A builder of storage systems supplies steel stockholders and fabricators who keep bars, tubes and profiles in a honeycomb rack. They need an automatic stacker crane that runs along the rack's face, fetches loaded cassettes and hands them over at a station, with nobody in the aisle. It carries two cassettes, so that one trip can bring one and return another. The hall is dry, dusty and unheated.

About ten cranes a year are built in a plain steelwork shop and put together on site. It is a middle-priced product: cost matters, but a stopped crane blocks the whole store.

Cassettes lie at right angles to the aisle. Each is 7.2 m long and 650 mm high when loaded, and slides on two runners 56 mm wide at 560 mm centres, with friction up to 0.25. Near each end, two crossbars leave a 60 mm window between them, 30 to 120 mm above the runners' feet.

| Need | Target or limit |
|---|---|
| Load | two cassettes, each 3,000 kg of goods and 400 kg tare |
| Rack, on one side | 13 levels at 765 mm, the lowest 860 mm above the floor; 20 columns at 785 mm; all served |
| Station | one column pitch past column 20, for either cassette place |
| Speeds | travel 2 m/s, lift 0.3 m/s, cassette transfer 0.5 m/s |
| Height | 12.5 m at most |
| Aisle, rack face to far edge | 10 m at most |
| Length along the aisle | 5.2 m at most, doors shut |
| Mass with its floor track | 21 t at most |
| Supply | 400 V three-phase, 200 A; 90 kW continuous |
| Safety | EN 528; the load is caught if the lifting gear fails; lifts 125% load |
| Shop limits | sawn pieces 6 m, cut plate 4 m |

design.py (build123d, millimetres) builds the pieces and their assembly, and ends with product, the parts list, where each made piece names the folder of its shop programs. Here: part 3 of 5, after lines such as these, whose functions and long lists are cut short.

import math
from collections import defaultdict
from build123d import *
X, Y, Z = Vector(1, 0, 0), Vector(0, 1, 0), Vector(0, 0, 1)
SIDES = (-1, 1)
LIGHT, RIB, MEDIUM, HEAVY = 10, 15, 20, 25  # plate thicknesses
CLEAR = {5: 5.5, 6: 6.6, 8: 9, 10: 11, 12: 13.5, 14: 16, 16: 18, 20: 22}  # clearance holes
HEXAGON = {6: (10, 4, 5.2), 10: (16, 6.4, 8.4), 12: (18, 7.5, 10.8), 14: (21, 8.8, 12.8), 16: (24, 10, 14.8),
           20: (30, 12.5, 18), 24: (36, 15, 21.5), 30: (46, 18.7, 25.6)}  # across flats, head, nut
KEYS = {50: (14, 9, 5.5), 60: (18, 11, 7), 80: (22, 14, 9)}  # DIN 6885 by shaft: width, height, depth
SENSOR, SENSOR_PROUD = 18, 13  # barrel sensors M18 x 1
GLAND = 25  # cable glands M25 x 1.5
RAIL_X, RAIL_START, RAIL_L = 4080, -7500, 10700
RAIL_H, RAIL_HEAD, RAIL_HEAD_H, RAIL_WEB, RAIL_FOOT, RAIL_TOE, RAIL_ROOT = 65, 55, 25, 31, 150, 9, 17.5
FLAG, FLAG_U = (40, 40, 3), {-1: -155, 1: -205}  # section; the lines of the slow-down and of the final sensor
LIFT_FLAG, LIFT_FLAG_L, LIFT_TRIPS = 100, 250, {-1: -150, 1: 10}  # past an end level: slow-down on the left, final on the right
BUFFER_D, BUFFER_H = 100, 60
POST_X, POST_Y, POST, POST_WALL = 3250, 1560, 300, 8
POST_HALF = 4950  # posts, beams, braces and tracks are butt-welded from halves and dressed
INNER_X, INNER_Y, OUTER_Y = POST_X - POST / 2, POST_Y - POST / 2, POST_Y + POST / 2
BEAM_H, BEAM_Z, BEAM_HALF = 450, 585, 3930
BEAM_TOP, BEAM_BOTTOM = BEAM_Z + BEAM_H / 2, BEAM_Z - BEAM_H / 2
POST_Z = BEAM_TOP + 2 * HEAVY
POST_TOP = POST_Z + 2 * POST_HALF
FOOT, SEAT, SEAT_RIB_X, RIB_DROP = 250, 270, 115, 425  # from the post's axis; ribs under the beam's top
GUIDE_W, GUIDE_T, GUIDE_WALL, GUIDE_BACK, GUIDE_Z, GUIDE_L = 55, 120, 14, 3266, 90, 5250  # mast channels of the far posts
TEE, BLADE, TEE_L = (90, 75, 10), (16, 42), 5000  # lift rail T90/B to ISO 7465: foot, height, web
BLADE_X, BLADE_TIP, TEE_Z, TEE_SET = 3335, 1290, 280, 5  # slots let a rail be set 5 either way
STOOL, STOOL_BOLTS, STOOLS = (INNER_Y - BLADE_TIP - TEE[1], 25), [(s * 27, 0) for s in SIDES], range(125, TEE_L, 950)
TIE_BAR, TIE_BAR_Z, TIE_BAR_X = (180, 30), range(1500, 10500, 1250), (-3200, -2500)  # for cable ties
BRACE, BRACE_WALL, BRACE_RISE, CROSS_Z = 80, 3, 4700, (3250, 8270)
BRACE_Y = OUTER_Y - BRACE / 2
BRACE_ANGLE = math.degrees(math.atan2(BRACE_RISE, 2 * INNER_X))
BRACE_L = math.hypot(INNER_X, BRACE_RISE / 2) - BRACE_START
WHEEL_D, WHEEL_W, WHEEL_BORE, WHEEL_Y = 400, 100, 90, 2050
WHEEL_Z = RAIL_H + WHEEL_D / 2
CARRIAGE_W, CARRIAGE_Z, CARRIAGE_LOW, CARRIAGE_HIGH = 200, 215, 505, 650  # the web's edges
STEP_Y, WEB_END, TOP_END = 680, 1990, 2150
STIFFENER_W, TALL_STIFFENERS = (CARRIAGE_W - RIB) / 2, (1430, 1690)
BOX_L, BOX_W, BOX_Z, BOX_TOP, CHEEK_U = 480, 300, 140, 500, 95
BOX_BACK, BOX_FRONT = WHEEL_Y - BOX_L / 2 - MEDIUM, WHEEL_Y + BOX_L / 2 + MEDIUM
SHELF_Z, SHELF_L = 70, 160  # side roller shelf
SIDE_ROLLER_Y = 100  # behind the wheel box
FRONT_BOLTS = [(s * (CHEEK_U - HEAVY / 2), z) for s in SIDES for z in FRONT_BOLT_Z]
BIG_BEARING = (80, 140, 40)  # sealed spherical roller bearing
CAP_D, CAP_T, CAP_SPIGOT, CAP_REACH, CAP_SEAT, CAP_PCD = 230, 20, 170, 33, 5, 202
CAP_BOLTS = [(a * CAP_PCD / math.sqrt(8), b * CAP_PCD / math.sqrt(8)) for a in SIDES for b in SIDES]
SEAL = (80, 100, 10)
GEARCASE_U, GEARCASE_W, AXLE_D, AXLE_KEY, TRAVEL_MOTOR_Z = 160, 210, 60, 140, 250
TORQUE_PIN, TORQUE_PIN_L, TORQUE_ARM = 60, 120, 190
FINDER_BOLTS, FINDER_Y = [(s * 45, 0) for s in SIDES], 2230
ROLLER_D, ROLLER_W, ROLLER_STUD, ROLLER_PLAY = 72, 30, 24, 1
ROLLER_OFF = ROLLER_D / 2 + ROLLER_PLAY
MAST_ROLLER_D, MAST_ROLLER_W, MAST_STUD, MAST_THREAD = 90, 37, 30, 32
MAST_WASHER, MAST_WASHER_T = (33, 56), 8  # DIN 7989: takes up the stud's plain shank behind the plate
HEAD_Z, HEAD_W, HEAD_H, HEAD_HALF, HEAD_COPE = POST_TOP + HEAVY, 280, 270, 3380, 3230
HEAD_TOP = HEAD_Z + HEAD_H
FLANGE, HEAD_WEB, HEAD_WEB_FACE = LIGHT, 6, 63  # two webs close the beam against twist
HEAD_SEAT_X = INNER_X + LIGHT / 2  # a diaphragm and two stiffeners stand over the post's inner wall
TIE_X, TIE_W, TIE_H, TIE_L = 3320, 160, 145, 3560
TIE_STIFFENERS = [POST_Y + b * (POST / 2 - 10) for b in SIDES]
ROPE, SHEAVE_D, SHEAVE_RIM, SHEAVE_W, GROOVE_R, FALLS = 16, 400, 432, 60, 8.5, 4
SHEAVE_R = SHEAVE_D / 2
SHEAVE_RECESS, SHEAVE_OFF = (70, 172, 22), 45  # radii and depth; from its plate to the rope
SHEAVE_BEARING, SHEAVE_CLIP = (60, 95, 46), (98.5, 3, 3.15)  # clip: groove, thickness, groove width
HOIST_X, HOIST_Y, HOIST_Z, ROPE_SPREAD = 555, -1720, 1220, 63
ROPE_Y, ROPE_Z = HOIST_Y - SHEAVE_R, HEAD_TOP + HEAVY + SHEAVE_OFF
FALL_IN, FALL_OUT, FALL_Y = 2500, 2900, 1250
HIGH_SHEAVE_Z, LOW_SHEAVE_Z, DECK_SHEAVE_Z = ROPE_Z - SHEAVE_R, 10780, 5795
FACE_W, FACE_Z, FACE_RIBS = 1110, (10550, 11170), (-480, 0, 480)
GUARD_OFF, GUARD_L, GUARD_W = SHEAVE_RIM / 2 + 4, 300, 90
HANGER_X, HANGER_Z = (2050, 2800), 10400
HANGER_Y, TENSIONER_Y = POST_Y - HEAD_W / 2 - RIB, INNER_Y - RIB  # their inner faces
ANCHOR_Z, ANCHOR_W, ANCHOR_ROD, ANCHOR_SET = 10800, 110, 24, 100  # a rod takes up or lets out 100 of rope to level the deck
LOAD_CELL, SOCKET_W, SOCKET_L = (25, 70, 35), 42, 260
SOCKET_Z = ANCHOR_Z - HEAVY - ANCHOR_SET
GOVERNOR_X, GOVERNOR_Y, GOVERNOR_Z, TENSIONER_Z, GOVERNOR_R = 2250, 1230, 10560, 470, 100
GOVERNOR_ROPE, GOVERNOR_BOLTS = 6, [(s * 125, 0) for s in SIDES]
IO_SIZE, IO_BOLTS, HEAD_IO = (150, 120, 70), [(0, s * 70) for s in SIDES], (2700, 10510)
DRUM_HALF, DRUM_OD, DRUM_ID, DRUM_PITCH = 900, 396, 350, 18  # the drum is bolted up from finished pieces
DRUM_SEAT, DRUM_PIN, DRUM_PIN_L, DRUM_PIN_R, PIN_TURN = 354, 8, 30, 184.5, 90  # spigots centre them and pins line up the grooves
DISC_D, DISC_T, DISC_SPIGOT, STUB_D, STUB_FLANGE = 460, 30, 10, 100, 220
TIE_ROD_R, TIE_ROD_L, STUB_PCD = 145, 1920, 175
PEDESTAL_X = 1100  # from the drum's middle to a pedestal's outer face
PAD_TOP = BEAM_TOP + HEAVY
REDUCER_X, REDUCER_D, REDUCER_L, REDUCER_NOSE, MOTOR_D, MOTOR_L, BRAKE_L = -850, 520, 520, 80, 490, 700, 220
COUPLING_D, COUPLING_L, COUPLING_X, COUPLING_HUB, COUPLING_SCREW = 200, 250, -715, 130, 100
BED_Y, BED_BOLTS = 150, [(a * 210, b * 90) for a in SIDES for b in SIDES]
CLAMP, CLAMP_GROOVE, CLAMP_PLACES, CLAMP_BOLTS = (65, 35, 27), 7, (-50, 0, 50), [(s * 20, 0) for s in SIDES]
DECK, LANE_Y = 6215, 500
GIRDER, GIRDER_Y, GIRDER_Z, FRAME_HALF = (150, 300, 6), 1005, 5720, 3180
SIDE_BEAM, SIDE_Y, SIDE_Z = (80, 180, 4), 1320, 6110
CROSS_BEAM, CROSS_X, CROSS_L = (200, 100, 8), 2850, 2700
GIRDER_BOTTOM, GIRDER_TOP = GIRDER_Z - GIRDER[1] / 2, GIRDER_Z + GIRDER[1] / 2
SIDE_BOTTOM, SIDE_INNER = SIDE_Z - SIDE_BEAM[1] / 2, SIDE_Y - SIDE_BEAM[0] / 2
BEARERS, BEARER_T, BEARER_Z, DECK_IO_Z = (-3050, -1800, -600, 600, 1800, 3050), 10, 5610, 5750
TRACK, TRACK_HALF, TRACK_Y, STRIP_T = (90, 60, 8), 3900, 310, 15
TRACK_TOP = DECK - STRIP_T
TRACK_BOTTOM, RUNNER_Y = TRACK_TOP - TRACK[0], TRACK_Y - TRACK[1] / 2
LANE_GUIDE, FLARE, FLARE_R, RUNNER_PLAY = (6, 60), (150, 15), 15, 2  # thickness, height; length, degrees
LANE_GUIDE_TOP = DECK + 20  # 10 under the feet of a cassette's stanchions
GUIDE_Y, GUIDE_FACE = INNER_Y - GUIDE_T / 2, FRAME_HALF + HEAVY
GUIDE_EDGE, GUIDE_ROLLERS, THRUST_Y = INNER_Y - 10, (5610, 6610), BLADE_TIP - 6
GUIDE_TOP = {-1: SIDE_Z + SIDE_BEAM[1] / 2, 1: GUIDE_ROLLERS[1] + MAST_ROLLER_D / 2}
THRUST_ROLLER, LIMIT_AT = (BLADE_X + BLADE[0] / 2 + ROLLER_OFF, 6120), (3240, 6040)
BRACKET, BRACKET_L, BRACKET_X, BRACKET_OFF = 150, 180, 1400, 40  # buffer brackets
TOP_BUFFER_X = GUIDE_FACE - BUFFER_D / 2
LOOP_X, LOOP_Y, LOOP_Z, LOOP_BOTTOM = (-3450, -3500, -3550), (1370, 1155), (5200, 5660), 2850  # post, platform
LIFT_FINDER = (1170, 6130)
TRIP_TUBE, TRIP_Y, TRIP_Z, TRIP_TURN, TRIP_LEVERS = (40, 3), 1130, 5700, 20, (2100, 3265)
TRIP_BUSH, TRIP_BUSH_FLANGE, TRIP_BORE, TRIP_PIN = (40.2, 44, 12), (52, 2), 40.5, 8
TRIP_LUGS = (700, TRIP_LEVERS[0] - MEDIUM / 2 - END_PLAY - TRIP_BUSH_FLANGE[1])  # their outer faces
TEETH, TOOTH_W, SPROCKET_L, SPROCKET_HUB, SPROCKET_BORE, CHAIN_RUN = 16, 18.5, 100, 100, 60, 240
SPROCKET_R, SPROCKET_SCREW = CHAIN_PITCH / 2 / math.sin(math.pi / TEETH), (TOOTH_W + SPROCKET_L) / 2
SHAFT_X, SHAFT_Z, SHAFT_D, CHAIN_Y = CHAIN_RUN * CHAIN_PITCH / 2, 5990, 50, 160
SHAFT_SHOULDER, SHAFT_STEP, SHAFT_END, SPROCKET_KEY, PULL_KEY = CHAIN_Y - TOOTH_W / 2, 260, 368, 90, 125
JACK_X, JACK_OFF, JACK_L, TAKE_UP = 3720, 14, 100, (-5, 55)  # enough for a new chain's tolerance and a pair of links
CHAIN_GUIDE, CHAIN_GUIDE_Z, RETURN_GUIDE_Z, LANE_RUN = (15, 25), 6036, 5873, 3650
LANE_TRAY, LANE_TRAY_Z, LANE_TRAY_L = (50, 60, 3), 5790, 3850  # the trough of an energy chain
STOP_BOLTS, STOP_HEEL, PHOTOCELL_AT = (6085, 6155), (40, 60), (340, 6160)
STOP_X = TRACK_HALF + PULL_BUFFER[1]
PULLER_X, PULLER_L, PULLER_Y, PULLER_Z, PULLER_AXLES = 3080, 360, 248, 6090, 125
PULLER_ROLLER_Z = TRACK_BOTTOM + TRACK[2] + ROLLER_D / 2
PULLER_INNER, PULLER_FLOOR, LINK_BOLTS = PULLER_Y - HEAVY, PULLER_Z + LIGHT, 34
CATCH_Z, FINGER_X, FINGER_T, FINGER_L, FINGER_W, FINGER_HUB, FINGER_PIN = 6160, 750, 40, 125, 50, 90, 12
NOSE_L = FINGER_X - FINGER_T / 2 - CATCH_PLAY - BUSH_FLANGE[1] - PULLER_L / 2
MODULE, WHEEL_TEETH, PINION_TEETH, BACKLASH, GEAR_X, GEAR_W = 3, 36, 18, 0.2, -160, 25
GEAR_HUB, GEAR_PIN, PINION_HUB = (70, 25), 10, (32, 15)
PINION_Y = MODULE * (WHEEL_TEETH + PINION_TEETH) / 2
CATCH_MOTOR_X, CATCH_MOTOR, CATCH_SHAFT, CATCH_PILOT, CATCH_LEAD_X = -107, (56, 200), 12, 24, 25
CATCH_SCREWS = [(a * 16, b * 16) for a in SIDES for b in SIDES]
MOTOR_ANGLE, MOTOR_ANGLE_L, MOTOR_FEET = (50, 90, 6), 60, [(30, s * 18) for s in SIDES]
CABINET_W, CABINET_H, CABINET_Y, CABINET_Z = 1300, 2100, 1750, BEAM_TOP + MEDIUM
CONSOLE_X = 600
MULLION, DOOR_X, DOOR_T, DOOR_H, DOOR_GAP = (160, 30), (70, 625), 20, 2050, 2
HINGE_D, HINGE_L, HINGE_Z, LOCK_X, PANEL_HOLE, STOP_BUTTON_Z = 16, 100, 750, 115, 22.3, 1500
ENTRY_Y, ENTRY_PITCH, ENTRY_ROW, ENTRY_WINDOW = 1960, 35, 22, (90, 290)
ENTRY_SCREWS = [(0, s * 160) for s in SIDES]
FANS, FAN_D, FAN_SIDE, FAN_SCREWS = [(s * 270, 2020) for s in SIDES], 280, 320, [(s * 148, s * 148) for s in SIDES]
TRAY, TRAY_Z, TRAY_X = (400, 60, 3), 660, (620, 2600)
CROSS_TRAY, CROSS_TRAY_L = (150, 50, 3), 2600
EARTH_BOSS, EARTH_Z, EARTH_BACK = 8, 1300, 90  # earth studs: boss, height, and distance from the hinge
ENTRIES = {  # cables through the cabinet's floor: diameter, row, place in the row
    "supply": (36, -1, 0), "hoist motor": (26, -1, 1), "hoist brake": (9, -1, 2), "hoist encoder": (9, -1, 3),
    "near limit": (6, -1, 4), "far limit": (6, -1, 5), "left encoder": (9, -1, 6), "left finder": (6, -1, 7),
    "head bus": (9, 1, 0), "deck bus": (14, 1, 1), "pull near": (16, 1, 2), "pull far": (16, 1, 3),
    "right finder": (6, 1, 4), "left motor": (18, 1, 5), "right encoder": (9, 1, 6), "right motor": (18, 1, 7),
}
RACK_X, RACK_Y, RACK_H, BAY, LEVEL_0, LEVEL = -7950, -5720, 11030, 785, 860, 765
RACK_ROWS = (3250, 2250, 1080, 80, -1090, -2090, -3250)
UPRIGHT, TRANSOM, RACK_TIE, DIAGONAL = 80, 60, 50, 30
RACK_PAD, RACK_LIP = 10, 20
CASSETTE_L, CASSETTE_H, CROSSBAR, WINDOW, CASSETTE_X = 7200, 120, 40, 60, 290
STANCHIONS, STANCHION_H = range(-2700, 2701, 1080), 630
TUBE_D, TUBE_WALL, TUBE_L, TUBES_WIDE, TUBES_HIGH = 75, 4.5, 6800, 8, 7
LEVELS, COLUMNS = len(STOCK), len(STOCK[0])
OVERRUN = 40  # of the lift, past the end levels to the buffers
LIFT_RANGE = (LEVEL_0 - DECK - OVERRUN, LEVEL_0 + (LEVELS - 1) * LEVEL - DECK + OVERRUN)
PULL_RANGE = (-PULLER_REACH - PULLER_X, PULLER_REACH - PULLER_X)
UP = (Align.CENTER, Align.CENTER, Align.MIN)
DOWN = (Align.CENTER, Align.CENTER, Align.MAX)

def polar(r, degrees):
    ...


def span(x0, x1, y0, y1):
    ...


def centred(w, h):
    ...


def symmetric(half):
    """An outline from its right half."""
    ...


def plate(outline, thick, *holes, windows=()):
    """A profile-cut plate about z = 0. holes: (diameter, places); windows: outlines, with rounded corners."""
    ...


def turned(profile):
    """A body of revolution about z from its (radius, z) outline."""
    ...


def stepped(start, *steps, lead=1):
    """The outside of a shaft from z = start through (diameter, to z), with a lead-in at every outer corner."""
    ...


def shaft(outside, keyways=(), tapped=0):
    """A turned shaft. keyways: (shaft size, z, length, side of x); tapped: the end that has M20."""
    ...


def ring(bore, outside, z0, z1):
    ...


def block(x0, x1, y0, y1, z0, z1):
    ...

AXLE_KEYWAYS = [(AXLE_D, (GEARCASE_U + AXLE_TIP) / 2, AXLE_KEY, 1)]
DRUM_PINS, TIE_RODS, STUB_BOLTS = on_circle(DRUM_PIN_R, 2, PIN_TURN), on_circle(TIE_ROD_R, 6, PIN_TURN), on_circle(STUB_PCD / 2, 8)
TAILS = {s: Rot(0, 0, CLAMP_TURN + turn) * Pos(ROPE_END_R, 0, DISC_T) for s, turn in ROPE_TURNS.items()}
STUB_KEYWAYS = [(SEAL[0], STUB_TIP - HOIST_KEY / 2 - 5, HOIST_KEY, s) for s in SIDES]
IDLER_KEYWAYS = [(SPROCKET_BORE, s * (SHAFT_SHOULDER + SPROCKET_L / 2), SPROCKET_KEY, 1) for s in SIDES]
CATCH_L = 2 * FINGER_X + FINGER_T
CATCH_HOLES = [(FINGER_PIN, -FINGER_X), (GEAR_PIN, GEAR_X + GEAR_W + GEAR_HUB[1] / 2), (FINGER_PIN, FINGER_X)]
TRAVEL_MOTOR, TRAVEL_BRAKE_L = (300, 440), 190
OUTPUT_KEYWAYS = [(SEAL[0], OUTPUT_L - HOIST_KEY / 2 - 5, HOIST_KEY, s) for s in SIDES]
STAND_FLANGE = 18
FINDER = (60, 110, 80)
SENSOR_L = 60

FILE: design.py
def make_barrel_sensor():
    """Its face lies on z = 0."""
    return shaft(stepped(-SENSOR_L, (12, 10 - SENSOR_L), (SENSOR, 0)))


def make_sensor_nut():
    return plate([polar(12 / math.cos(math.pi / 6), 60 * k) for k in range(6)], 4, (SENSOR, [(0, 0)]))


def make_gland():
    with BuildPart() as part:
        with BuildSketch():
            RegularPolygon(15, 6, major_radius=False)
        extrude(amount=22)
        Cylinder(GLAND / 2, LIGHT, align=DOWN)
        Hole(8.25)
    return part.part


def entry_place(name):
    _, row, k = ENTRIES[name]
    return row * ENTRY_ROW, (k - 3.5) * ENTRY_PITCH


def make_cable_entry():
    return plate(centred(ENTRY_WINDOW[0] + 30, ENTRY_WINDOW[1] + 55), 6, (CLEAR[6], ENTRY_SCREWS),
                 *[(d + 0.5, [entry_place(name)]) for name, (d, _, _) in ENTRIES.items()])


def make_filter_fan():
    with BuildPart() as part:
        Box(FAN_SIDE, FAN_SIDE, 6, align=UP)
        Cylinder(FAN_D / 2 + 5, 70, align=UP)
        Cylinder(FAN_D / 2, 70, align=UP, mode=Mode.SUBTRACT)
        with Locations((0, 0, 40)):
            Cylinder(50, 60)
            with PolarLocations(FAN_D / 4 + 1, 7):
                Box(FAN_D / 2, 4, 30, rotation=(35, 0, 0))
        with Locations(*FAN_SCREWS):
            Cylinder(CLEAR[6] / 2, 6, align=UP, mode=Mode.SUBTRACT)
    return part.part


def make_outlet_filter():
    with BuildPart() as part:
        with BuildSketch():
            RectangleRounded(FAN_SIDE, FAN_SIDE, 8)
            with GridLocations(0, 11, 1, 25):
                Rectangle(FAN_D - 6, 8, mode=Mode.SUBTRACT)
            with Locations(*FAN_SCREWS):
                Circle(CLEAR[5] / 2, mode=Mode.SUBTRACT)
        extrude(amount=6)
    return part.part


def make_stop_button_body():
    return turned([(0, -13), (11, -13), (11, 0), (14.75, 0), (14.75, 11), (9.1, 11), (9.1, 5), (0, 5)])


def make_stop_button_head():
    return turned([(0, 10), (9, 10), (9, 20), (20, 20), (20, 31), (14, 38), (0, 38)])


def make_stop_button_contacts():
    return plate(centred(30, 38), 34)


def make_panel_nut():
    return ring(22, 29, 0, 6)


LOCK_GRIP = DOOR_T + DOOR_GAP + MULLION[1]


def make_lock_housing():
    return turned([(6.05, 0.1 - LOCK_GRIP), (11, 0.1 - LOCK_GRIP), (11, 0), (14, 0), (14, 4), (6.05, 4)])


def make_lock_spindle():
    with BuildPart() as part:
        add(shaft(stepped(-LOCK_GRIP, (12, 4.1), (22, 8))))
        add(block(-4, 4, -20, 20, 8, 26))
        add(block(-4, 4, -4, 4, -LOCK_GRIP - 4, -LOCK_GRIP))
    return part.part


def make_lock_tongue():
    with BuildPart() as part:
        add(block(-12, 48, -10, 10, -LOCK_GRIP - 4, -LOCK_GRIP))
        Box(8, 8, 4 * LOCK_GRIP, mode=Mode.SUBTRACT)
    return part.part


def make_earth_stud():
    return turned([(0, 0), (7, 0), (7, EARTH_BOSS), (3, EARTH_BOSS), (3, EARTH_BOSS + 10), (0, EARTH_BOSS + 10)])


def make_hinge_pin_half():
    r = HINGE_D / 2
    return turned([(0, -HINGE_L / 2), (r - 4, -HINGE_L / 2), (r, 6 - HINGE_L / 2), (r, 0), (4.5, 0), (4.5, 14), (0, 14)])


def make_hinge_socket_half():
    r = HINGE_D / 2
    return turned([(0, 16), (4.6, 16), (4.6, 0), (r, 0), (r, HINGE_L / 2 - 6), (r - 4, HINGE_L / 2), (0, HINGE_L / 2)])


# ---------------------------------------------------------------- the store: rack, cassettes and goods

def level_z(k):
    return LEVEL_0 + k * LEVEL


def make_rack_frame():
    """Uprights, ties and diagonals of one frame; their hollows are left out."""
    with BuildPart() as part:
        with Locations(*[(x, 0) for x in RACK_ROWS]):
            Box(UPRIGHT, UPRIGHT, RACK_H, align=UP)
        with BuildSketch(Plane.XZ):
            Polygon(*span(RACK_ROWS[-1], RACK_ROWS[0], RACK_H - RACK_TIE, RACK_H), align=None)
            for k in (2, 5):
                Polygon(*span(RACK_ROWS[-2], RACK_ROWS[0], level_z(k) - TRANSOM, level_z(k)), align=None)
            for k in (8, 10, 11):
                for front, back in zip(RACK_ROWS[::2], RACK_ROWS[1::2]):
                    Polygon(*span(back, front, level_z(k) - TRANSOM, level_z(k)), align=None)
        extrude(amount=RACK_TIE / 2, both=True)
        with BuildSketch(Plane.XZ):
            for front, back in zip(RACK_ROWS[1::2], RACK_ROWS[2::2]):
                nodes = [((back, front)[k % 2], level_z(k)) for k in range(LEVELS)]
                for (x0, z0), (x1, z1) in zip(nodes, nodes[1:]):
                    Polygon((x0, z0), (x1, z1 - TRANSOM - DIAGONAL), (x1, z1 - TRANSOM), (x0, z0 + DIAGONAL), align=None)
        extrude(amount=DIAGONAL / 2, both=True)
    return part.part


def make_rack_bay():
    """A frame with the transoms that reach to the next one."""
    with BuildPart() as part:
        add(make_rack_frame())
        with Locations(*[(x, BAY / 2, z) for x in RACK_ROWS for z in (*(level_z(k) - RACK_PAD for k in range(LEVELS)), RACK_H)]):
            Box(TRANSOM, BAY - UPRIGHT, TRANSOM, align=DOWN)
    return part.part


def make_rack_pads():
    """The polymer pads that are screwed on the transoms of one bay; their tapered lips guide a cassette's runners."""
    edge = TRACK_Y + 30
    with BuildPart() as pad:
        Box(TRANSOM, 2 * edge, RACK_PAD, align=DOWN)
        with BuildSketch():
            Polygon((0, TRACK_Y + 5), (TRANSOM / 2, edge), (-TRANSOM / 2, edge), align=None)
            mirror(about=Plane.XZ)
        extrude(amount=RACK_LIP)
    with BuildPart() as part:
        with Locations(*[(x, BAY / 2, level_z(k)) for x in RACK_ROWS for k in range(LEVELS)]):
            add(pad.part)
    return part.part


def make_cassette():
    """Runners with upturned tips, stanchions, and a window for the catch between two crossbars at each end."""
    end, side, lift = CASSETTE_L / 2, TUBES_WIDE * TUBE_D / 2 + 1, 30
    with BuildPart() as part:
        with BuildSketch(*[Plane.XZ.offset(s * RUNNER_Y) for s in SIDES]):
            Polygon(*symmetric([(end - 200, 0), (end - 80, lift), (end, lift), (end, CASSETTE_H)]), align=None)
        extrude(amount=TRACK[1] / 2 - RUNNER_PLAY, both=True)
        bars = [s * (end - CROSSBAR / 2 - k * (CROSSBAR + WINDOW)) for s in SIDES for k in (0, 1)]
        with Locations(*[(x, 0, CASSETTE_H) for x in (*bars, *STANCHIONS)]):
            Box(CROSSBAR, 2 * RUNNER_Y, CASSETTE_H - lift, align=DOWN)
        with Locations(*[(x, s * (side + 15), lift) for x in STANCHIONS for s in SIDES]):
            Box(60, 30, STANCHION_H - lift, align=UP)
    return part.part


def make_tube_bundle():
    with BuildPart() as part:
        with BuildSketch(Plane.YZ):
            with Locations((0, TUBES_HIGH * TUBE_D / 2)):
                Rectangle((TUBES_WIDE - 0.8) * TUBE_D, (TUBES_HIGH - 0.8) * TUBE_D)
                with GridLocations(TUBE_D, TUBE_D, TUBES_WIDE, TUBES_HIGH):
                    RegularPolygon(TUBE_D / 2, 12, major_radius=False, rotation=15)
                    Circle(TUBE_D / 2 - TUBE_WALL, mode=Mode.SUBTRACT)
        extrude(amount=TUBE_L / 2, both=True)
    return part.part


def make_stored_bundle(layers):
    """Tubes in the rack, as one fluted prism."""
    w, h, flute = TUBES_WIDE * TUBE_D, layers * TUBE_D, 0.3 * TUBE_D
    corners = [(i * TUBE_D - w / 2, j * TUBE_D) for i in range(TUBES_WIDE + 1) for j in range(layers + 1)
               if i in (0, TUBES_WIDE) or j in (0, layers)]
    with BuildPart() as part:
        with BuildSketch(Plane.YZ):
            Rectangle(w, h, align=(Align.CENTER, Align.MIN))
            with Locations(*corners):
                RegularPolygon(flute, 4, mode=Mode.SUBTRACT)
        extrude(amount=TUBE_L / 2, both=True)
    return part.part


# ---------------------------------------------------------------- placing copies and recording how they go together

PLACES, BODIES = defaultdict(list), defaultdict(list, aisle=[])
JOINS, JOINTS, COUPLES, FOLLOWERS, STOPS, DRIVES, MOUNTED = [], [], [], [], [], [], []


def at(origin, up=Z, right=None):
    """A piece's place, from where its z and x point."""
    return Plane(origin, x_dir=right or (Y if abs(up.X) > 0.5 else X), z_dir=up).location


def flat(origin, right=X, ahead=Y):
    """A piece's place, from where its x and y point."""
    return at(origin, right.cross(ahead), right)


def along(origin, up, ahead):
    """A piece's place, from where its z and y point."""
    return at(origin, up, ahead.cross(up))


def join(name, others, how):
    JOINS.extend([name, other, how] for other in ([others] if isinstance(others, str) else others))


def joint(name, kind, on, origin, axis, **more):
    JOINTS.append({"name": name, "type": kind, "on": on, "moves": name, "at": tuple(origin), "axis": tuple(axis), **more})
    return name


def couple(follows, drive, between, **how):
    COUPLES.append({"follows": follows, "drive": drive, "between": between, **how})


class Group:
    """Pieces that are built together, in order. moves lead from a piece's place outward."""

    def __init__(self, name, body="crane"):
        self.name, self.body, self.steps = name, body, []

    def copy(self, piece, place, body=None):
        PLACES[piece].append(place)
        BODIES[body or self.body].append(name := f"{piece}-{len(PLACES[piece])}")
        return name

    def step(self, names, moves):
        way = {"path": [tuple(m) for m in moves]} if moves else {}
        if len(moves) == 1:
            way = {"from": tuple(moves[0].normalized()), "travel": round(moves[0].length)}
        self.steps.append({"put": names, **way})

    def put(self, piece, places, *moves, body=None, **joins):
        many = isinstance(places, list)
        names = [self.copy(piece, place, body) for place in (places if many else [places])]
        for name in names:
            for how, others in joins.items():
                join(name, others, how)
        self.step(names, moves)
        return names if many else names[0]

    def unit(self, parts, *moves):
        """The parts of one bought unit: (piece, place) or (piece, place, body)."""
        names = [self.copy(*part) for part in parts]
        self.step(names, moves)
        return names

    def screws(self, piece, face, spots, *moves, **more):
        """Screws, nuts or pins that bear on the plane z = 0 of face."""
        return self.put(piece, [face * Pos(*spot) for spot in spots], Plane(face).z_dir * 60, *moves, **more)

    def take(self, group, *moves):
        self.steps.append({"group": group.name, "steps": group.steps})
        self.step(["@" + group.name], moves)


MIDDLE = [(0, 0)]
OVER = Rot(180, 0, 0)


def fit_keys(group, place, keyways, body):
    for d, z, length, side in keyways:
        width, high, depth = KEYS[d]
        seat = place * at((side * (d / 2 - depth), 0, z), X * side, Z)
        group.put(f"Key {width}x{high}x{length}", seat, Plane(seat).z_dir * 30, body=body)


def lock_key(group, place, d, z, body):
    """A set screw through a hub, down on the key."""
    _, high, depth = KEYS[d]
    group.screws("Set screw M10x20, thread lock", place * at((d / 2 + high - depth + 20, 0, z), X), MIDDLE, body=body)


def fit_roller(group, name, seat, kind="Track"):
    """A track roller through a heavy plate."""
    way, (width, stud_d) = Plane(seat).z_dir, {"Track": (ROLLER_W, ROLLER_STUD), "Mast": (MAST_ROLLER_W, MAST_STUD)}[kind]
    joint(name, "hinge", group.body, seat.position, way)
    group.unit([(f"{kind} roller stud", seat), (f"{kind} roller ring", seat * Pos(0, 0, width / 2), name)], way * 70)
    back = seat * Pos(0, 0, -HEAVY) * OVER
    if kind == "Mast":
        group.screws("Washer M30", back, MIDDLE)
        back *= Pos(0, 0, MAST_WASHER_T)
    group.screws(f"Nut M{stud_d}x1.5, thread lock", back, MIDDLE)


def fit_bearing(group, face, journal, body, through=False):
    """Bearing, cap and seal at one end of an axle; face is the outside of the plate that carries them."""
    way, middle = Plane(face).z_dir, face * Pos(0, 0, CAP_SEAT - BIG_BEARING[2] / 2)
    inner, _ = group.unit([("Roller bearing inner ring", middle, body), ("Roller bearing outer ring", middle)], way * 320)
    join(inner, journal, "press")
    cap = group.put("Bearing cap", face, way * 320)
    group.screws("Bolt M12x40", face * Pos(0, 0, CAP_T), CAP_BOLTS)
    group.put("Lip seal" if through else "Sealing plug", face * Pos(0, 0, CAP_T - SEAL[2]), way * 280, press=cap)


def reeving(s):
    """The sheaves of one rope from the drum on: name: (body, centre, way in, way out)."""
    head, middle = FALL_Y - SHEAVE_R, (FALL_IN + FALL_OUT) / 2
    return {
        "centre": ("crane", Vector(HOIST_X + s * (ROPE_SPREAD + SHEAVE_R), ROPE_Y, HIGH_SHEAVE_Z), Z, X * s),
        "flat": ("crane", Vector(s * (FALL_IN - SHEAVE_R), HOIST_Y, ROPE_Z), X * s, Y),
        "high": ("crane", Vector(s * FALL_IN, head, HIGH_SHEAVE_Z), Y, -Z),
        "far deck": ("platform", Vector(s * middle, FALL_Y, DECK_SHEAVE_Z), -Z, Z),
        "far": ("crane", Vector(s * FALL_OUT, head, LOW_SHEAVE_Z), Z, -Y),
        "near": ("crane", Vector(s * FALL_OUT, -head, LOW_SHEAVE_Z), -Y, -Z),
        "near deck": ("platform", Vector(s * middle, -FALL_Y, DECK_SHEAVE_Z), -Z, Z),
    }


def sheave_axis(s, which):
    """The rope, followed from the drum on, goes round this axis right-handed."""
    _, _, enters, leaves = reeving(s)[which]
    return {"far deck": Y * -s, "near deck": Y * s}.get(which, enters.cross(leaves))

def reeve(group, s, which, way, *moves):
    """A sheave on its pin; way points from the plate to the sheave."""
    body, centre, _, _ = reeving(s)[which]
    name = joint(f"{HAND[s]} {which} sheave", "hinge", body, centre, way)
    place, pulley = at(centre, way), Group(name, name)
    sheave = pulley.put("Sheave", place)
    _, outer = pulley.unit([("Sheave bearing inner ring", place, body), ("Sheave bearing outer ring", place)], way * 70)
    join(outer, sheave, "press")
    pulley.put("Sheave circlip", place * Pos(0, 0, SHEAVE_BEARING[2] / 2), way * 20, snap=sheave)
    pulley.put("Sheave pin", place, way * 120, body=body)
    pulley.put("Sheave spacer", place * Pos(0, 0, -SHEAVE_OFF), way * -60, body=body)
    group.take(pulley, way * 100, *moves)
    back = place * Pos(0, 0, -SHEAVE_OFF - HEAVY) * OVER
    group.put("Pin keeper", back * Pos(0, 0, LIGHT / 2), way * -60)
    group.screws("Bolt M20x40, thread lock", back * Pos(0, 0, LIGHT), MIDDLE)


def fit_governor_pulley(group, piece, s, y, z):
    seat = at((s * GOVERNOR_X, -y, z), Y)
    name = joint(f"{HAND[s]} {piece.lower()} wheel", "hinge", "crane", seat.position, Y * s)
    group.unit([(piece, seat), (f"{piece} wheel", seat * Pos(0, 0, y - GOVERNOR_Y), name)], Y * 200)
    group.screws("Bolt M12x30", seat * Pos(0, 0, STAND_FLANGE), GOVERNOR_BOLTS)


def fit_io_box(group, seat):
    group.put("Remote IO box", seat, Plane(seat).z_dir * 100)
    group.screws("Cap screw M6x16", seat * Pos(0, 0, 6), IO_BOLTS)


def fit_sensor(group, piece, seat, proud=SENSOR_PROUD, *moves):
    """A barrel sensor, set by its thread and locked with its nut."""
    way = Plane(seat).z_dir
    group.put(piece, seat * Pos(0, 0, proud), way * SENSOR_L)
    group.put("Sensor nut", seat * Pos(0, 0, 2), way * (proud + 20), *moves)


def fit_rangefinder(group, seat):
    group.put("Laser rangefinder", seat, Plane(seat).z_dir * 100)
    group.screws("Cap screw M6x16", seat * Pos(0, 0, 6), FINDER_BOLTS)


HAND, END, NUMBER = {-1: "left", 1: "right"}, {-1: "near", 1: "far"}, {-1: 1, 1: 2}


# ---------------------------------------------------------------- the assemblies

def end_carriage(s):
    group, inward = Group(f"{HAND[s]} end carriage"), X * -s
    rail = f"Floor rail-{NUMBER[s]}"

    def point(u, y, z):
        return Vector(s * (RAIL_X - u), y, z)

    sole = group.put("Carriage sole", flat(point(0, 0, CARRIAGE_Z - RIB / 2), inward))
    web = group.put("Carriage web", flat(point(0, 0, 0), Y, Z), Z * 200, weld=sole)
    for piece, stations in (("Short stiffener", [k * (STEP_Y - RIB / 2) for k in (-1, 0, 1)]),
                            ("Tall stiffener", [e * y for e in SIDES for y in TALL_STIFFENERS])):
        group.put(piece, [flat(point(a * RIB / 2, y, CARRIAGE_Z), inward * a, Z) for y in stations for a in SIDES], Z * 500, weld=web)
    low = group.put("Carriage low flange", flat(point(0, 0, CARRIAGE_LOW + RIB / 2)), Z * 200, weld=web)
    group.put("Step plate", [flat(point(0, e * (STEP_Y - RIB / 2), CARRIAGE_LOW + RIB), X, Z) for e in SIDES], Z * 200, weld=[web, low])
    for e in SIDES:
        back = group.put("Wheel box back", flat(point(0, e * (BOX_BACK + MEDIUM / 2), 0), X, Z), Y * e * 300, weld=[web, sole])
        cheeks = group.put("Wheel cheek", [flat(point(a * (CHEEK_U - HEAVY / 2), e * WHEEL_Y, WHEEL_Z), Y * e, Z) for a in SIDES], Y * e * 300, weld=back)
        top = group.put("Wheel box top", flat(point(0, e * WHEEL_Y, BOX_TOP + MEDIUM / 2), X, Y * e), Y * e * 600, weld=[*cheeks, web])
        step = group.put("Step plate", flat(point(0, e * (WEB_END + RIB / 2), BOX_TOP + MEDIUM), X, Z), Z * 200, weld=[web, top])
        high = group.put("Carriage high flange", flat(point(0, 0, CARRIAGE_HIGH + RIB / 2), X, Y * e), Z * 100, weld=[web, step])
        group.put("Joint plate", flat(point((CARRIAGE_W + HEAVY) / 2, e * POST_Y, BEAM_Z), Y, Z), inward * 100, weld=[sole, high])
        if e > 0:
            group.put("Torque pin", at(point(CHEEK_U, WHEEL_Y, WHEEL_Z + TORQUE_ARM), inward), inward * 100, weld=cheeks[1])
        if s < 0:
            group.put("Roller shelf", flat(point(0, e * BOX_BACK, SHELF_Z + HEAVY / 2), inward, Y * -e), Z * -50, weld=back)
    if s < 0:
        group.put("Cross tray", along(point((CARRIAGE_W + CROSS_TRAY[0]) / 2, 0, CARRIAGE_Z - RIB), Y, Z), inward * 100, weld=sole)
    for e in SIDES:
        centre, driven = point(0, e * WHEEL_Y, WHEEL_Z), e > 0
        body, axis = joint(f"{HAND[s]} {END[e]} wheel", "hinge", "crane", centre, -X), at(centre, inward, Z)
        wheelset = Group(body, body)
        wheel = wheelset.put("Wheel", axis)
        axle = wheelset.put("Drive axle" if driven else "Idle axle", axis, inward * 300, press=wheel)
        group.take(wheelset, Y * e * 500)
        group.put("Wheel box front", flat(point(0, e * (BOX_FRONT - MEDIUM / 2), 0), X, Z), Y * e * 100)
        group.screws("Bolt M12x40", along(point(0, e * BOX_FRONT, 0), Y * e, Z), FRONT_BOLTS)
        couple(body, "travel", [wheel, rail], friction=True)
        for a in SIDES:
            fit_bearing(group, at(centre + inward * a * CHEEK_U, inward * a), axle, body, through=driven and a > 0)
        if driven:
            fit_keys(group, axis, AXLE_KEYWAYS, body)
            case = axis * Pos(0, 0, GEARCASE_U)
            motor = case * Pos(TRAVEL_MOTOR_Z, 0, GEARCASE_W)
            group.unit([("Travel gearbox", case), ("Travel output", case, body), ("Travel motor", motor),
                        ("Travel brake", motor * Pos(0, 0, TRAVEL_MOTOR[1])),
                        ("Travel encoder", motor * Pos(0, 0, TRAVEL_MOTOR[1] + TRAVEL_BRAKE_L))], inward * 250)
            group.screws("Bolt M20x50, thread lock", case * Pos(0, 0, GEARCASE_W), MIDDLE, body=body)
            fit_rangefinder(group, at(point(0, FINDER_Y, BOX_TOP + MEDIUM)))
        if s < 0:
            for a in SIDES:
                seat = at(point(a * (RAIL_HEAD / 2 + ROLLER_OFF), e * (BOX_BACK - SIDE_ROLLER_Y), SHELF_Z), -Z)
                fit_roller(group, f"{END[e]} side roller {NUMBER[a]}", seat)
            proud = SHELF_Z - travel_sensor(e).Z
            fit_sensor(group, "Limit sensor", at(travel_sensor(e) + Z * proud, -Z, Y), proud)
    return group


SENSOR_GAP = 6


def travel_sensor(e):
    """The near one finds the slow-down flags, the far one the final flags."""
    return Vector(FLAG_U[e] - RAIL_X, e * (BOX_BACK - SIDE_ROLLER_Y), FLAG[0] + SENSOR_GAP)


def lift_sensor(s):
    return Vector(s * LIMIT_AT[0], LIFT_FLAG + SENSOR_GAP - INNER_Y, LIMIT_AT[1])


def lift_flag(s, end):
    """The flag at the bottom (0) or top (1) of the lift; it covers its sensor to the end of the buffers' stroke."""
    z = LIMIT_AT[1] + LIFT_RANGE[end] + SIDES[end] * (LIFT_TRIPS[s] - OVERRUN + LIFT_FLAG_L / 2)
    return flat((s * LIMIT_AT[0], -INNER_Y, z), Y, Z)


def stool_place(s, e, z):
    return flat((s * BLADE_X, e * (INNER_Y - STOOL[0] / 2), z), Y * -e, Z)


def bolt_lift_rail(group, s, e, heights):
    face = along((s * BLADE_X, e * (INNER_Y - STOOL[0] - TEE[2]), 0), Y * -e, Z)
    group.screws("Bolt M12x30", face, [(x, z) for z in heights for x, _ in STOOL_BOLTS])


BEAM_STOOL, *POST_STOOLS = (TEE_Z + k * TEE_L + z for k in (0, 1) for z in STOOLS)


def pedestal_x(s):
    return HOIST_X + s * (PEDESTAL_X - HEAVY / 2)


BED = Pos(REDUCER_X - REDUCER_L / 2, HOIST_Y + BED_Y, PAD_TOP)


def base_beam(e):
    group, half = Group(f"{END[e]} base beam"), {}
    for s in SIDES:
        half[s] = group.put("Base beam half", along((s * BEAM_HALF / 2, e * POST_Y, BEAM_Z), X * s, Y * e), X * s * 100, weld=list(half.values()))
    shelf_z = SIDE_BOTTOM - LIGHT + LIFT_RANGE[0] - BUFFER_H
    for s in SIDES:
        group.put("Beam end plate", flat((s * (BEAM_HALF + HEAVY / 2), e * POST_Y, BEAM_Z), Y, Z), X * s * 100, weld=half[s])
        seat = group.put("Post seat", flat((s * POST_X, e * POST_Y, BEAM_TOP + HEAVY / 2), X * s, Y * e), Z * 100, weld=half[s])
        group.put("Seat rib", [flat((s * POST_X + a * SEAT_RIB_X, e * OUTER_Y, BEAM_TOP), Y * e, Z) for a in SIDES], Y * e * 200, weld=[half[s], seat])
        group.put("Buffer bracket", flat((s * BRACKET_X, e * INNER_Y, shelf_z), Y * -e, -Z), Y * -e * 100, weld=half[s])
        group.put("Rail stool", stool_place(s, e, BEAM_STOOL), Y * -e * 100, weld=half[s])
        if e < 0:
            pad = group.put("Pedestal pad", at((pedestal_x(s), HOIST_Y, BEAM_TOP + HEAVY / 2)), Z * 100, weld=half[s])
            group.put("Pad gusset", flat((pedestal_x(s), -OUTER_Y, BEAM_TOP), -Y, Z), Y * -300, weld=[half[s], pad])
            group.put("Tensioner pad", flat((s * GOVERNOR_X, RIB / 2 - INNER_Y, TENSIONER_Z), X, Z), Y * 200, weld=half[s])
            group.put("Lift flag", lift_flag(s, 0), Y * 200, weld=half[s])
        else:
            group.put("Beam tray", along((s * sum(TRAY_X) / 2, OUTER_Y + TRAY[0] / 2, TRAY_Z), X, Z), Y * 200, weld=half[s])
    if e < 0:
        group.put("Hoist bed", BED * Pos(0, 0, -HEAVY / 2), Z * 100, weld=half[-1])
        group.put("Cable tie bar", [flat((x, -INNER_Y - HEAVY, BEAM_BOTTOM), X, -Z) for x in TIE_BAR_X], Z * -50, weld=half[-1])
    else:
        shelf = group.put("Cabinet shelf", at((0, CABINET_Y, BEAM_TOP + MEDIUM / 2)), Z * 100, weld=list(half.values()))
        for s in SIDES:
            group.put("Shelf console", flat((s * CONSOLE_X, OUTER_Y, BEAM_TOP), Y, Z), Y * 600, weld=[half[s], shelf])
    group.put("Buffer", [at((s * BRACKET_X, e * SIDE_Y, shelf_z)) for s in SIDES], Z * 300)
    if e < 0:
        for s in SIDES:
            fit_governor_pulley(group, "Rope tensioner", s, TENSIONER_Y, TENSIONER_Z)
    return group


DRUM, COUPLING = (at((x, HOIST_Y, HOIST_Z), X, Z) for x in (HOIST_X, COUPLING_X))


def hoist_drum():
    group, stub = Group("hoist drum"), {}
    body = joint("drum", "hinge", "crane", DRUM.position, X)
    ends = {s: DRUM * Pos(0, 0, s * DRUM_HALF) * (OVER if s < 0 else Pos()) for s in SIDES}
    faces, pin = {s: end * Pos(0, 0, DISC_T) for s, end in ends.items()}, f"Spring pin {DRUM_PIN}x{DRUM_PIN_L}"
    for s in SIDES:
        shell = group.put("Drum shell", DRUM * Pos(0, 0, min(s, 0) * DRUM_HALF), X * s * 100, body=body)
        if s < 0:
            group.put("Drum ring", DRUM, X * 100, body=body)
            group.screws(pin, DRUM, DRUM_PINS, body=body, press=shell)
        group.screws(pin, ends[s], DRUM_PINS, body=body, press=shell)
        group.put("Drum disc", ends[s], X * s * 100, body=body)
    group.put("Tie rod", [DRUM * Pos(x, y) for x, y in TIE_RODS], X * TIE_ROD_L, body=body)  # 120 kN each: the joints carry 20 kN m by friction
    for s in SIDES:
        group.screws("Nut M20, thread lock", faces[s], TIE_RODS, body=body)
        stub[s] = group.put("Drum idle stub" if s > 0 else "Drum drive stub", faces[s], X * s * 100, body=body)
        group.screws("Bolt M20x60, thread lock", faces[s] * Pos(0, 0, HEAVY), STUB_BOLTS, body=body)
    for tail in TAILS.values():
        rope = group.put("Rope end", ends[1] * tail * at((0, 0, ROPE / 2), Y), X * 200, body=body)
        seat = ends[1] * tail * Pos(0, 0, ROPE - CLAMP_GROOVE)
        group.put("Rope clamp", [seat * Pos(0, y) for y in CLAMP_PLACES], X * 200, body=body, clamp=rope)
        group.screws("Bolt M12x50, thread lock", seat * Pos(0, 0, CLAMP[2]), [(x, y) for y in CLAMP_PLACES for x, _ in CLAMP_BOLTS], body=body)
    for s in SIDES:
        stand = Group(f"{HAND[s]} pedestal")
        foot = stand.put("Pedestal foot", at((pedestal_x(s), HOIST_Y, PAD_TOP + MEDIUM / 2)))
        upright = stand.put("Pedestal upright", flat((pedestal_x(s), HOIST_Y, HOIST_Z), Y, Z), Z * 100, weld=foot)
        ribs = [flat((pedestal_x(s) + a * HEAVY / 2, HOIST_Y, PAD_TOP + MEDIUM), X * a, Z) for a in SIDES]
        stand.put("Pedestal rib", ribs, Z * 550, weld=[foot, upright])
        group.take(stand, X * s * 400)
        fit_bearing(group, at(DRUM.position + X * s * PEDESTAL_X, X * s), stub[s], body, through=s < 0)
    fit_keys(group, faces[-1], STUB_KEYWAYS, body)
    group.put("Gear coupling", COUPLING, X * -200, body=body)
    COUPLES.append({"follows": body, "drive": "lift", "ratio": math.degrees(FALLS / SHEAVE_R), "cable": True})
    return group


def hoist_drive():
    group, face = Group("hoist drive"), at((REDUCER_X, HOIST_Y, HOIST_Z), X, Z)
    motor = at(face.position - X * REDUCER_L, -X, Y)
    group.unit([("Hoist gearbox", face), ("Hoist output", face, "drum"), ("Hoist motor", motor), ("Hoist brake", motor * Pos(0, 0, MOTOR_L)),
                ("Hoist encoder", motor * Pos(0, 0, MOTOR_L + BRAKE_L))])
    fit_keys(group, face, OUTPUT_KEYWAYS, "drum")
    return group


GUSSET_Y = BRACE_Y - BRACE / 2 - LIGHT - RIB  # its inner face


def post(s, e):
    group, axis, inward = Group(f"{HAND[s]} {END[e]} post"), Vector(s * POST_X, e * POST_Y, 0), Y * -e
    foot = group.put("Post foot", flat(axis + Z * (POST_Z - HEAVY / 2), X * s, Y * e))
    lower = group.put("Post half", along(axis + Z * (POST_Z + POST_HALF / 2), Z, Y * e), Z * 100, weld=foot)
    upper = group.put("Post half", along(axis + Z * (POST_TOP - POST_HALF / 2), Z, Y * e), Z * 100, weld=lower)
    group.put("Post cap", flat(axis + Z * (POST_TOP + HEAVY / 2), X * s, Y * e), Z * 100, weld=upper)
    for z, half in zip(CROSS_Z, (lower, upper)):
        nodes = [flat((s * INNER_X, e * (GUSSET_Y + RIB / 2), z + v * BRACE_RISE / 2), X * -s, Z * -v) for v in SIDES]
        group.put("Brace gusset", nodes, X * -s * 200, weld=half)
    stop = Vector(s * TOP_BUFFER_X, e * INNER_Y, GUIDE_TOP[e] + MEDIUM + LIFT_RANGE[1] + BUFFER_H)
    group.put("Buffer bracket", flat(stop + X * s * BRACKET_OFF, inward, Z), inward * 200, weld=upper)
    if e < 0:
        group.put("Lift flag", lift_flag(s, 1), inward * 200, weld=upper)
    elif s < 0:
        group.put("Post cable arm", at((-POST_X - POST / 2, LOOP_Y[0], LOOP_Z[0])), X * -200, weld=lower)
        group.put("Cable gland", [at((x, LOOP_Y[0], LOOP_Z[0] + LIGHT / 2)) for x in LOOP_X], Z * 50)
        for z in TIE_BAR_Z:
            group.put("Cable tie bar", at((-POST_X, OUTER_Y, z)), Y * 50, weld=upper if z > POST_Z + POST_HALF else lower)
    rails = []
    for k, half in enumerate((lower, upper)):
        group.put("Rail stool", [stool_place(s, e, z) for z in POST_STOOLS if (z - POST_Z) // POST_HALF == k], inward * 100, weld=half)
        if e > 0:
            back = (s * GUIDE_BACK, GUIDE_Y, GUIDE_Z + (k + 0.5) * GUIDE_L)
            rails.append(group.put("Guide rail", along(back, Z, X * -s), inward * 200, weld=[half, *rails]))
    for k in (0, 1):
        group.put("Lift rail", along((s * BLADE_X, e * (INNER_Y - STOOL[0]), TEE_Z + k * TEE_L), Z, inward), inward * 200)
        bolt_lift_rail(group, s, e, [z for z in POST_STOOLS if (z - TEE_Z) // TEE_L == k])
    group.put("Buffer", at(stop + inward * (INNER_Y - SIDE_Y), -Z), Z * -30, inward * 200)
    return group


def brace_nodes(e, z):
    """The four ends of a cross, on the outside of their lugs: x points along the brace, z outward."""
    run, rise = polar(1, BRACE_ANGLE)
    return {(s, v): at((s * INNER_X, e * (BRACE_Y - BRACE / 2), z + v * BRACE_RISE / 2), Y * e, Vector(-s * run, 0, -v * rise))
            for s in SIDES for v in SIDES}


def brace_cross(e, z):
    group, centre, tube = Group(f"{END[e]} cross at {z}"), Vector(0, e * BRACE_Y, z), {}
    run, rise = polar(1, BRACE_ANGLE)
    for s in SIDES:
        way = Vector(run, 0, rise) * s
        tube[s, s] = group.put("Through brace", along(centre + way * BRACE_L / 2, way, Y), way * 100, weld=list(tube.values()))
    for s in SIDES:
        way = Vector(run, 0, -rise) * s
        tube[s, -s] = group.put("Mitred brace", at(centre + way * BRACE_L, -way, Vector(rise, 0, run) * -s), way * 100, weld=tube[s, s])
    for end, node in brace_nodes(e, z).items():
        group.put("Brace lug", node * Pos(0, 0, -LIGHT / 2), Y * -e * 100, weld=tube[end])
    return group


def tie_beam(s):
    group = Group(f"{HAND[s]} tie beam")
    bottom = group.put("Tie bottom flange", at((s * TIE_X, 0, HEAD_Z + FLANGE / 2)))
    web = group.put("Tie web", flat((s * TIE_X, 0, HEAD_Z + TIE_H / 2), Y, Z), Z * 100, weld=bottom)
    top = group.put("Tie top flange", at((s * TIE_X, 0, HEAD_Z + TIE_H - FLANGE / 2)), Z * 100, weld=web)
    for a in SIDES:
        places = [flat((s * TIE_X + a * HEAD_WEB / 2, e * y, HEAD_Z + TIE_H / 2), X * a, Z) for e in SIDES for y in TIE_STIFFENERS]
        group.put("Tie stiffener", places, X * a * 100, weld=[bottom, web, top])
    if s < 0:
        group.put("Laser target", at((-FRAME_HALF - HEAVY - FINDER[2] / 2, -LIFT_FINDER[0] - 100, HEAD_Z - LIGHT / 2)), Z * -50, weld=bottom)
    return group


def head_beam(e):
    group, bottom, top, web, shelf, sheaves = Group(f"{END[e]} head beam"), {}, {}, {}, {}, []
    behind = SHEAVE_OFF + HEAVY / 2
    for s in SIDES:
        bottom[s] = group.put("Head bottom flange", flat((0, e * POST_Y, HEAD_Z + FLANGE / 2), X * s), Z * 100, weld=list(bottom.values()))
    for a in SIDES:
        for s in SIDES:
            place = flat((0, e * (POST_Y + a * (HEAD_WEB_FACE - HEAD_WEB / 2)), HEAD_Z + FLANGE), X * s, Z)
            web[s, a] = group.put("Head web", place, Z * 300, weld=[bottom[s], *([web[-1, a]] if s > 0 else [])])
    for s in SIDES:
        over_post = Vector(s * HEAD_SEAT_X, e * POST_Y, HEAD_Z + HEAD_H / 2)
        diaphragm = group.put("Head diaphragm", flat(over_post, Y, Z), Z * 300, weld=[bottom[s], web[s, -1], web[s, 1]])
        place = flat((0, e * POST_Y, HEAD_TOP - FLANGE / 2), X * s, Y * e)
        top[s] = group.put("Head top flange", place, Z * 100, weld=[web[s, -1], web[s, 1], diaphragm, *top.values()])
        for a in SIDES:
            out = Y * e * a
            group.put("Head stiffener", flat(over_post + out * HEAD_WEB_FACE, out, Z), out * 100, weld=[bottom[s], web[s, a], top[s]])
    if e < 0:
        ribs = [group.put("Face rib", flat((HOIST_X + x, -POST_Y, HEAD_Z), -Y, Z), Y * -200, weld=[bottom[1], web[1, 1], top[1]]) for x in FACE_RIBS]
        face = group.put("Face plate", flat((HOIST_X, ROPE_Y + behind, HIGH_SHEAVE_Z), X, Z), Y * -100, weld=ribs)
    for s in SIDES:
        for which in ("near",) if e < 0 else ("high", "far"):
            place = flat(reeving(s)[which][1] + X * s * behind, Y * e, Z)
            arm = group.put("High sheave arm" if which == "high" else "Low sheave arm", place, Y * -e * 200, weld=[web[s, -1], bottom[s], top[s]])
            sheaves.append((s, which, X * -s, arm, Y * e, Z * -GUARD_L / 2))
        if e < 0:
            table = group.put("Flat sheave plate", flat(reeving(s)["flat"][1] - Z * behind, X, -Y), Z * 200, weld=top[s])
            sheaves += [(s, "centre", -Y, face, Z, Vector()), (s, "flat", Z, table, -Y, Vector())]
            hanger = group.put("Anchor hanger", flat((s * FALL_IN, -HANGER_Y - RIB / 2, HANGER_Z), X * s, Z), Y * 600, weld=[bottom[s], top[s]])
            group.put("Hanger rib", flat((s * FALL_IN, -HANGER_Y - RIB, HEAD_Z), -Y, Z), Z * -100, weld=[hanger, bottom[s]])
            places = [flat((s * FALL_IN + a * (ANCHOR_W + LIGHT) / 2, -FALL_Y, ANCHOR_Z), Y, Z) for a in SIDES]
            lugs = group.put("Anchor lug", places, Y * 600, weld=hanger)
            shelf[s] = group.put("Anchor shelf", at((s * FALL_IN, -FALL_Y, ANCHOR_Z - HEAVY / 2)), Y * 600, weld=[hanger, *lugs])
    for s, which, way, carrier, side, shift in sheaves:
        root = reeving(s)[which][1] - way * SHEAVE_OFF + side * (GUARD_OFF + LIGHT / 2) + shift
        group.put("Rope guard", along(root, side, way), way * 100, weld=carrier)
    for s, which, way, *_ in sheaves:
        reeve(group, s, which, way)
    for s in SIDES if e < 0 else ():
        seat = Pos(s * FALL_IN, -FALL_Y, ANCHOR_Z)
        cell = group.put("Load cell", seat, Z * 100, rests=shelf[s])
        group.put("Wedge socket", Pos(s * FALL_IN, -FALL_Y, SOCKET_Z), Z * -350)
        group.put("Nut M24", seat * Pos(0, 0, LOAD_CELL[2]), Z * 200, rests=cell)
        group.put("Nut M24", seat * Pos(0, 0, LOAD_CELL[2] + HEXAGON[ANCHOR_ROD][2]), Z * 200)
        fit_governor_pulley(group, "Governor", s, HANGER_Y, GOVERNOR_Z)
        fit_io_box(group, along((s * HEAD_IO[0], -HANGER_Y, HEAD_IO[1]), Y, Z))
    return group


def sprocket_shaft(lane, s):
    """The shaft at one end of a lane, with its sprockets; the one at the rack is driven."""
    centre = Vector(s * SHAFT_X, lane * LANE_Y, SHAFT_Z)
    name = joint(f"{END[lane]} {'idler' if s > 0 else 'pull'} shaft", "hinge", "platform", centre, Y)
    group, axis, sprockets = Group(name, name), at(centre, Y * lane, Z), {}
    group.put("Idler shaft" if s > 0 else "Pull shaft", axis)
    fit_keys(group, axis, IDLER_KEYWAYS, name)
    for a in SIDES:
        seat = at(centre + Y * a * SHAFT_SHOULDER, Y * a, Z)
        sprockets[a] = group.put("Sprocket", seat, Y * a * 420)
        lock_key(group, seat, SPROCKET_BORE, SPROCKET_SCREW, name)
    return group, sprockets


def puller(lane):
    centre = Vector(PULLER_X, lane * LANE_Y, CATCH_Z)
    name = joint(f"{END[lane]} puller", "slide", "platform", centre, X, range=PULL_RANGE, after={f"{END[lane]} catch": 90})
    catch = joint(f"{END[lane]} catch", "hinge", name, centre, X, range=(0, 180))
    pinion_body = joint(f"{END[lane]} catch pinion", "hinge", name, centre + Y * PINION_Y, X)
    group, plan = Group(name, name), Pos(centre.X, centre.Y, 0)
    floor = group.put("Puller floor", plan * Pos(0, 0, PULLER_Z + LIGHT / 2))
    sides = group.put("Puller side", [plan * flat((0, a * (PULLER_Y - HEAVY / 2), PULLER_ROLLER_Z), X, Z) for a in SIDES], Z * 100, weld=floor)
    noses = {}
    for s in SIDES:
        end = group.put("Puller end", flat(centre + X * s * (PULLER_L - RIB) / 2, Y, Z), Z * 150, weld=[floor, *sides])
        noses[s] = group.put("Puller nose", at(centre + X * s * PULLER_L / 2, X * s), X * s * 100, weld=end)
    for s in SIDES:
        group.put("Flanged bush", at(centre + X * s * (PULLER_L / 2 + NOSE_L), X * s), X * s * 80, press=noses[s])
        for a in SIDES:
            seat = plan * at((s * PULLER_AXLES, a * PULLER_Y, PULLER_ROLLER_Z), Y * a)
            fit_roller(group, f"{name} {HAND[s]} {END[a]} roller", seat)
    axis = at(centre, X, Z)
    gear = group.put("Catch gear", axis * Pos(0, 0, GEAR_X), Z * 150, body=catch)
    spindle = group.put("Catch shaft", axis, X * CATCH_L, body=catch)
    group.put("Spring pin 10x60", at(centre + X * CATCH_HOLES[1][1], Y), Y * -80, Z * 100, body=catch, press=[spindle, gear])
    for s in SIDES:
        dog = group.put("Catch dog", at(centre + X * s * FINGER_X, X * -s, Z * s), X * s * 80, body=catch)
        group.put("Spring pin 12x80", at(centre + X * s * FINGER_X, Y), Y * 120, body=catch, press=[spindle, dog])
    drive, corner = Group(f"{END[lane]} catch drive", name), plan * Pos(CATCH_MOTOR_X, PINION_Y, PULLER_FLOOR)
    drive.put("Motor bracket", corner * flat((0, 0, 0), X, Z))
    face = at(centre + Vector(CATCH_MOTOR_X + MOTOR_ANGLE[2], PINION_Y, 0), -X, Z)
    motor = drive.unit([("Catch gearmotor", face), ("Catch gearmotor shaft", face, pinion_body)], X * 120)
    drive.screws("Cap screw M5x12", face * Pos(0, 0, MOTOR_ANGLE[2]), CATCH_SCREWS)
    seat = at(centre + Vector(GEAR_X, PINION_Y, 0), X, Z)
    pinion = drive.put("Catch pinion", seat, X * -60, body=pinion_body)
    drive.screws("Set screw M6x10, thread lock", seat * at((CATCH_SHAFT / 2 - 1 + 10, 0, GEAR_W + PINION_HUB[1] / 2), X), MIDDLE, body=pinion_body)
    group.take(drive, Y * 15, Z * 150)
    group.screws("Cap screw M6x16", corner * Pos(0, 0, -LIGHT) * OVER, MOTOR_FEET)
    couple(pinion_body, catch, [pinion, gear], ratio=-WHEEL_TEETH / PINION_TEETH)
    DRIVES.append({"joint": catch, "by": motor, "rated": 19, "peak": 30, "speed": 90, "brake": True})
    return group


def platform_frame(group):
    """The weldment, with the bushes of the trip shaft."""
    girder, side, tracks, bush_seats = {}, {}, {}, []
    cross = dict(zip(SIDES, group.put("Cross beam", [along((s * CROSS_X, 0, GIRDER_BOTTOM - CROSS_BEAM[1] / 2), Y, Z) for s in SIDES])))
    for e in SIDES:
        for s in SIDES:
            place = along((s * FRAME_HALF / 2, e * GIRDER_Y, GIRDER_Z), X, Z)
            girder[s, e] = group.put("Girder half", place, Z * 400, weld=[cross[s], *([girder[-1, e]] if s > 0 else [])])
    bearers = {s: group.put("Bearer", [flat((x, 0, DECK), Y, Z) for x in sorted(BEARERS, key=abs) if x * s > 0], Z * 500,
                            weld=[girder[s, e] for e in SIDES]) for s in SIDES}
    for e in SIDES:
        for s in SIDES:
            place = flat(reeving(s)[f"{END[e]} deck"][1] + Y * e * (SHEAVE_OFF + HEAVY / 2), X * s, Z)
            hanger = group.put("Deck sheave plate", place, Y * e * 100, weld=cross[s])
            under = Vector(-s, 0, -1).normalized()
            root = place.position - Y * e * HEAVY / 2 + under * (GUARD_OFF + LIGHT / 2)
            group.put("Rope guard", along(root, under, Y * -e), Y * -e * 50, weld=hanger)
            place = along((s * FRAME_HALF / 2, e * SIDE_Y, SIDE_Z), X, Z)
            side[s, e] = group.put("Side beam half", place, Z * 300, weld=[hanger, *bearers[s], *([side[-1, e]] if s > 0 else [])])
            group.put("Striker plate", at((s * BRACKET_X, e * SIDE_Y, SIDE_BOTTOM - LIGHT / 2)), Z * -50, weld=side[s, e])
            place = flat((s * (FRAME_HALF + HEAVY / 2), 0, DECK), Y * e, Z)
            guide = group.put("Guide plate" if e > 0 else "Near guide plate", place, X * s * 100, weld=[girder[s, e], side[s, e]])
            group.put("Thrust lug", flat((s * GUIDE_FACE, e * (THRUST_Y - HEAVY / 2), DECK), X * s, Z), X * s * 100, weld=guide)
            group.put("Top striker", at((s * TOP_BUFFER_X, e * SIDE_Y, GUIDE_TOP[e] + MEDIUM / 2)), Z * 50, weld=guide)
            if e < 0:
                bush_seats.append((guide, s, GUIDE_FACE))
                for x in TRIP_LUGS:
                    place = flat((s * (x - TRIP_BUSH[2] / 2), -TRIP_Y, TRIP_Z), -Y, Z)
                    bush_seats.append((group.put("Trip lug", place, Y * -200, weld=girder[s, e]), s, x))
            elif s < 0:
                group.put("Deck cable arm", at((-FRAME_HALF - HEAVY, LOOP_Y[1], LOOP_Z[1])), X * -200, weld=guide)
    for lane in SIDES:
        for s in SIDES:
            group.put("Lane tray", along((0, lane * LANE_Y, LANE_TRAY_Z), X * s, Z), Z * 500, weld=bearers[s])
            for z, move in ((RETURN_GUIDE_Z, X * s * LANE_RUN), (CHAIN_GUIDE_Z, Z * 300)):
                guides = [along((s * LANE_RUN / 2, lane * LANE_Y + a * CHAIN_Y, z + CHAIN_GUIDE[1] / 2), X, Z) for a in SIDES]
                group.put("Chain guide", guides, move, weld=bearers[s])
            for a in SIDES:
                web_y = lane * LANE_Y + a * TRACK_Y
                place = flat((s * (BEARERS[-1] - BEARER_T / 2), web_y - a * MEDIUM / 2, TRACK_BOTTOM), X * -s, Z)
                rib = group.put("Track rib", place, Z * 300, weld=bearers[s][-1])
                place = flat((s * TRACK_HALF / 2, web_y, TRACK_TOP - TRACK[0] / 2), Z, Y * -a)
                tracks[lane, a, s] = group.put("Track half", place, Z * 300, weld=[*bearers[s], rib, *([tracks[lane, a, -1]] if s > 0 else [])])
                group.put("Lane guide", flat((0, web_y, LANE_GUIDE_TOP - LANE_GUIDE[1] / 2), X * s, Y * a), Z * 300, weld=tracks[lane, a, s])
                place = flat((s * SHAFT_X, web_y - a * MEDIUM / 2, SHAFT_Z), X * s, Z)
                cheek = group.put("Idler plate" if s > 0 else "Drive plate", place, X * s * 900, weld=[tracks[lane, a, s], bearers[s][-1]])
                group.put("Stop heel", flat((s * (STOP_X - MEDIUM / 2), web_y, STOP_BOLTS[0]), Y * a, Z), X * s * 50, weld=cheek)
                if s > 0:
                    group.put("Jack lug", flat((JACK_X, web_y + a * JACK_OFF, SHAFT_Z), Z, Y * a), X * 300, weld=cheek)
                elif a == lane:
                    group.put("Torque pin", at((-SHAFT_X, web_y, SHAFT_Z - TORQUE_ARM), Y * a), Y * a * 100, weld=cheek)
    for carrier, s, x in bush_seats:
        group.put("Trip bush", at((s * x, -TRIP_Y, TRIP_Z), X * s), X * s * 40, press=carrier)
    STOPS.append({"joint": "lift", "at": LIFT_RANGE[0], "between": ["Striker plate-1", "Buffer-1"]})
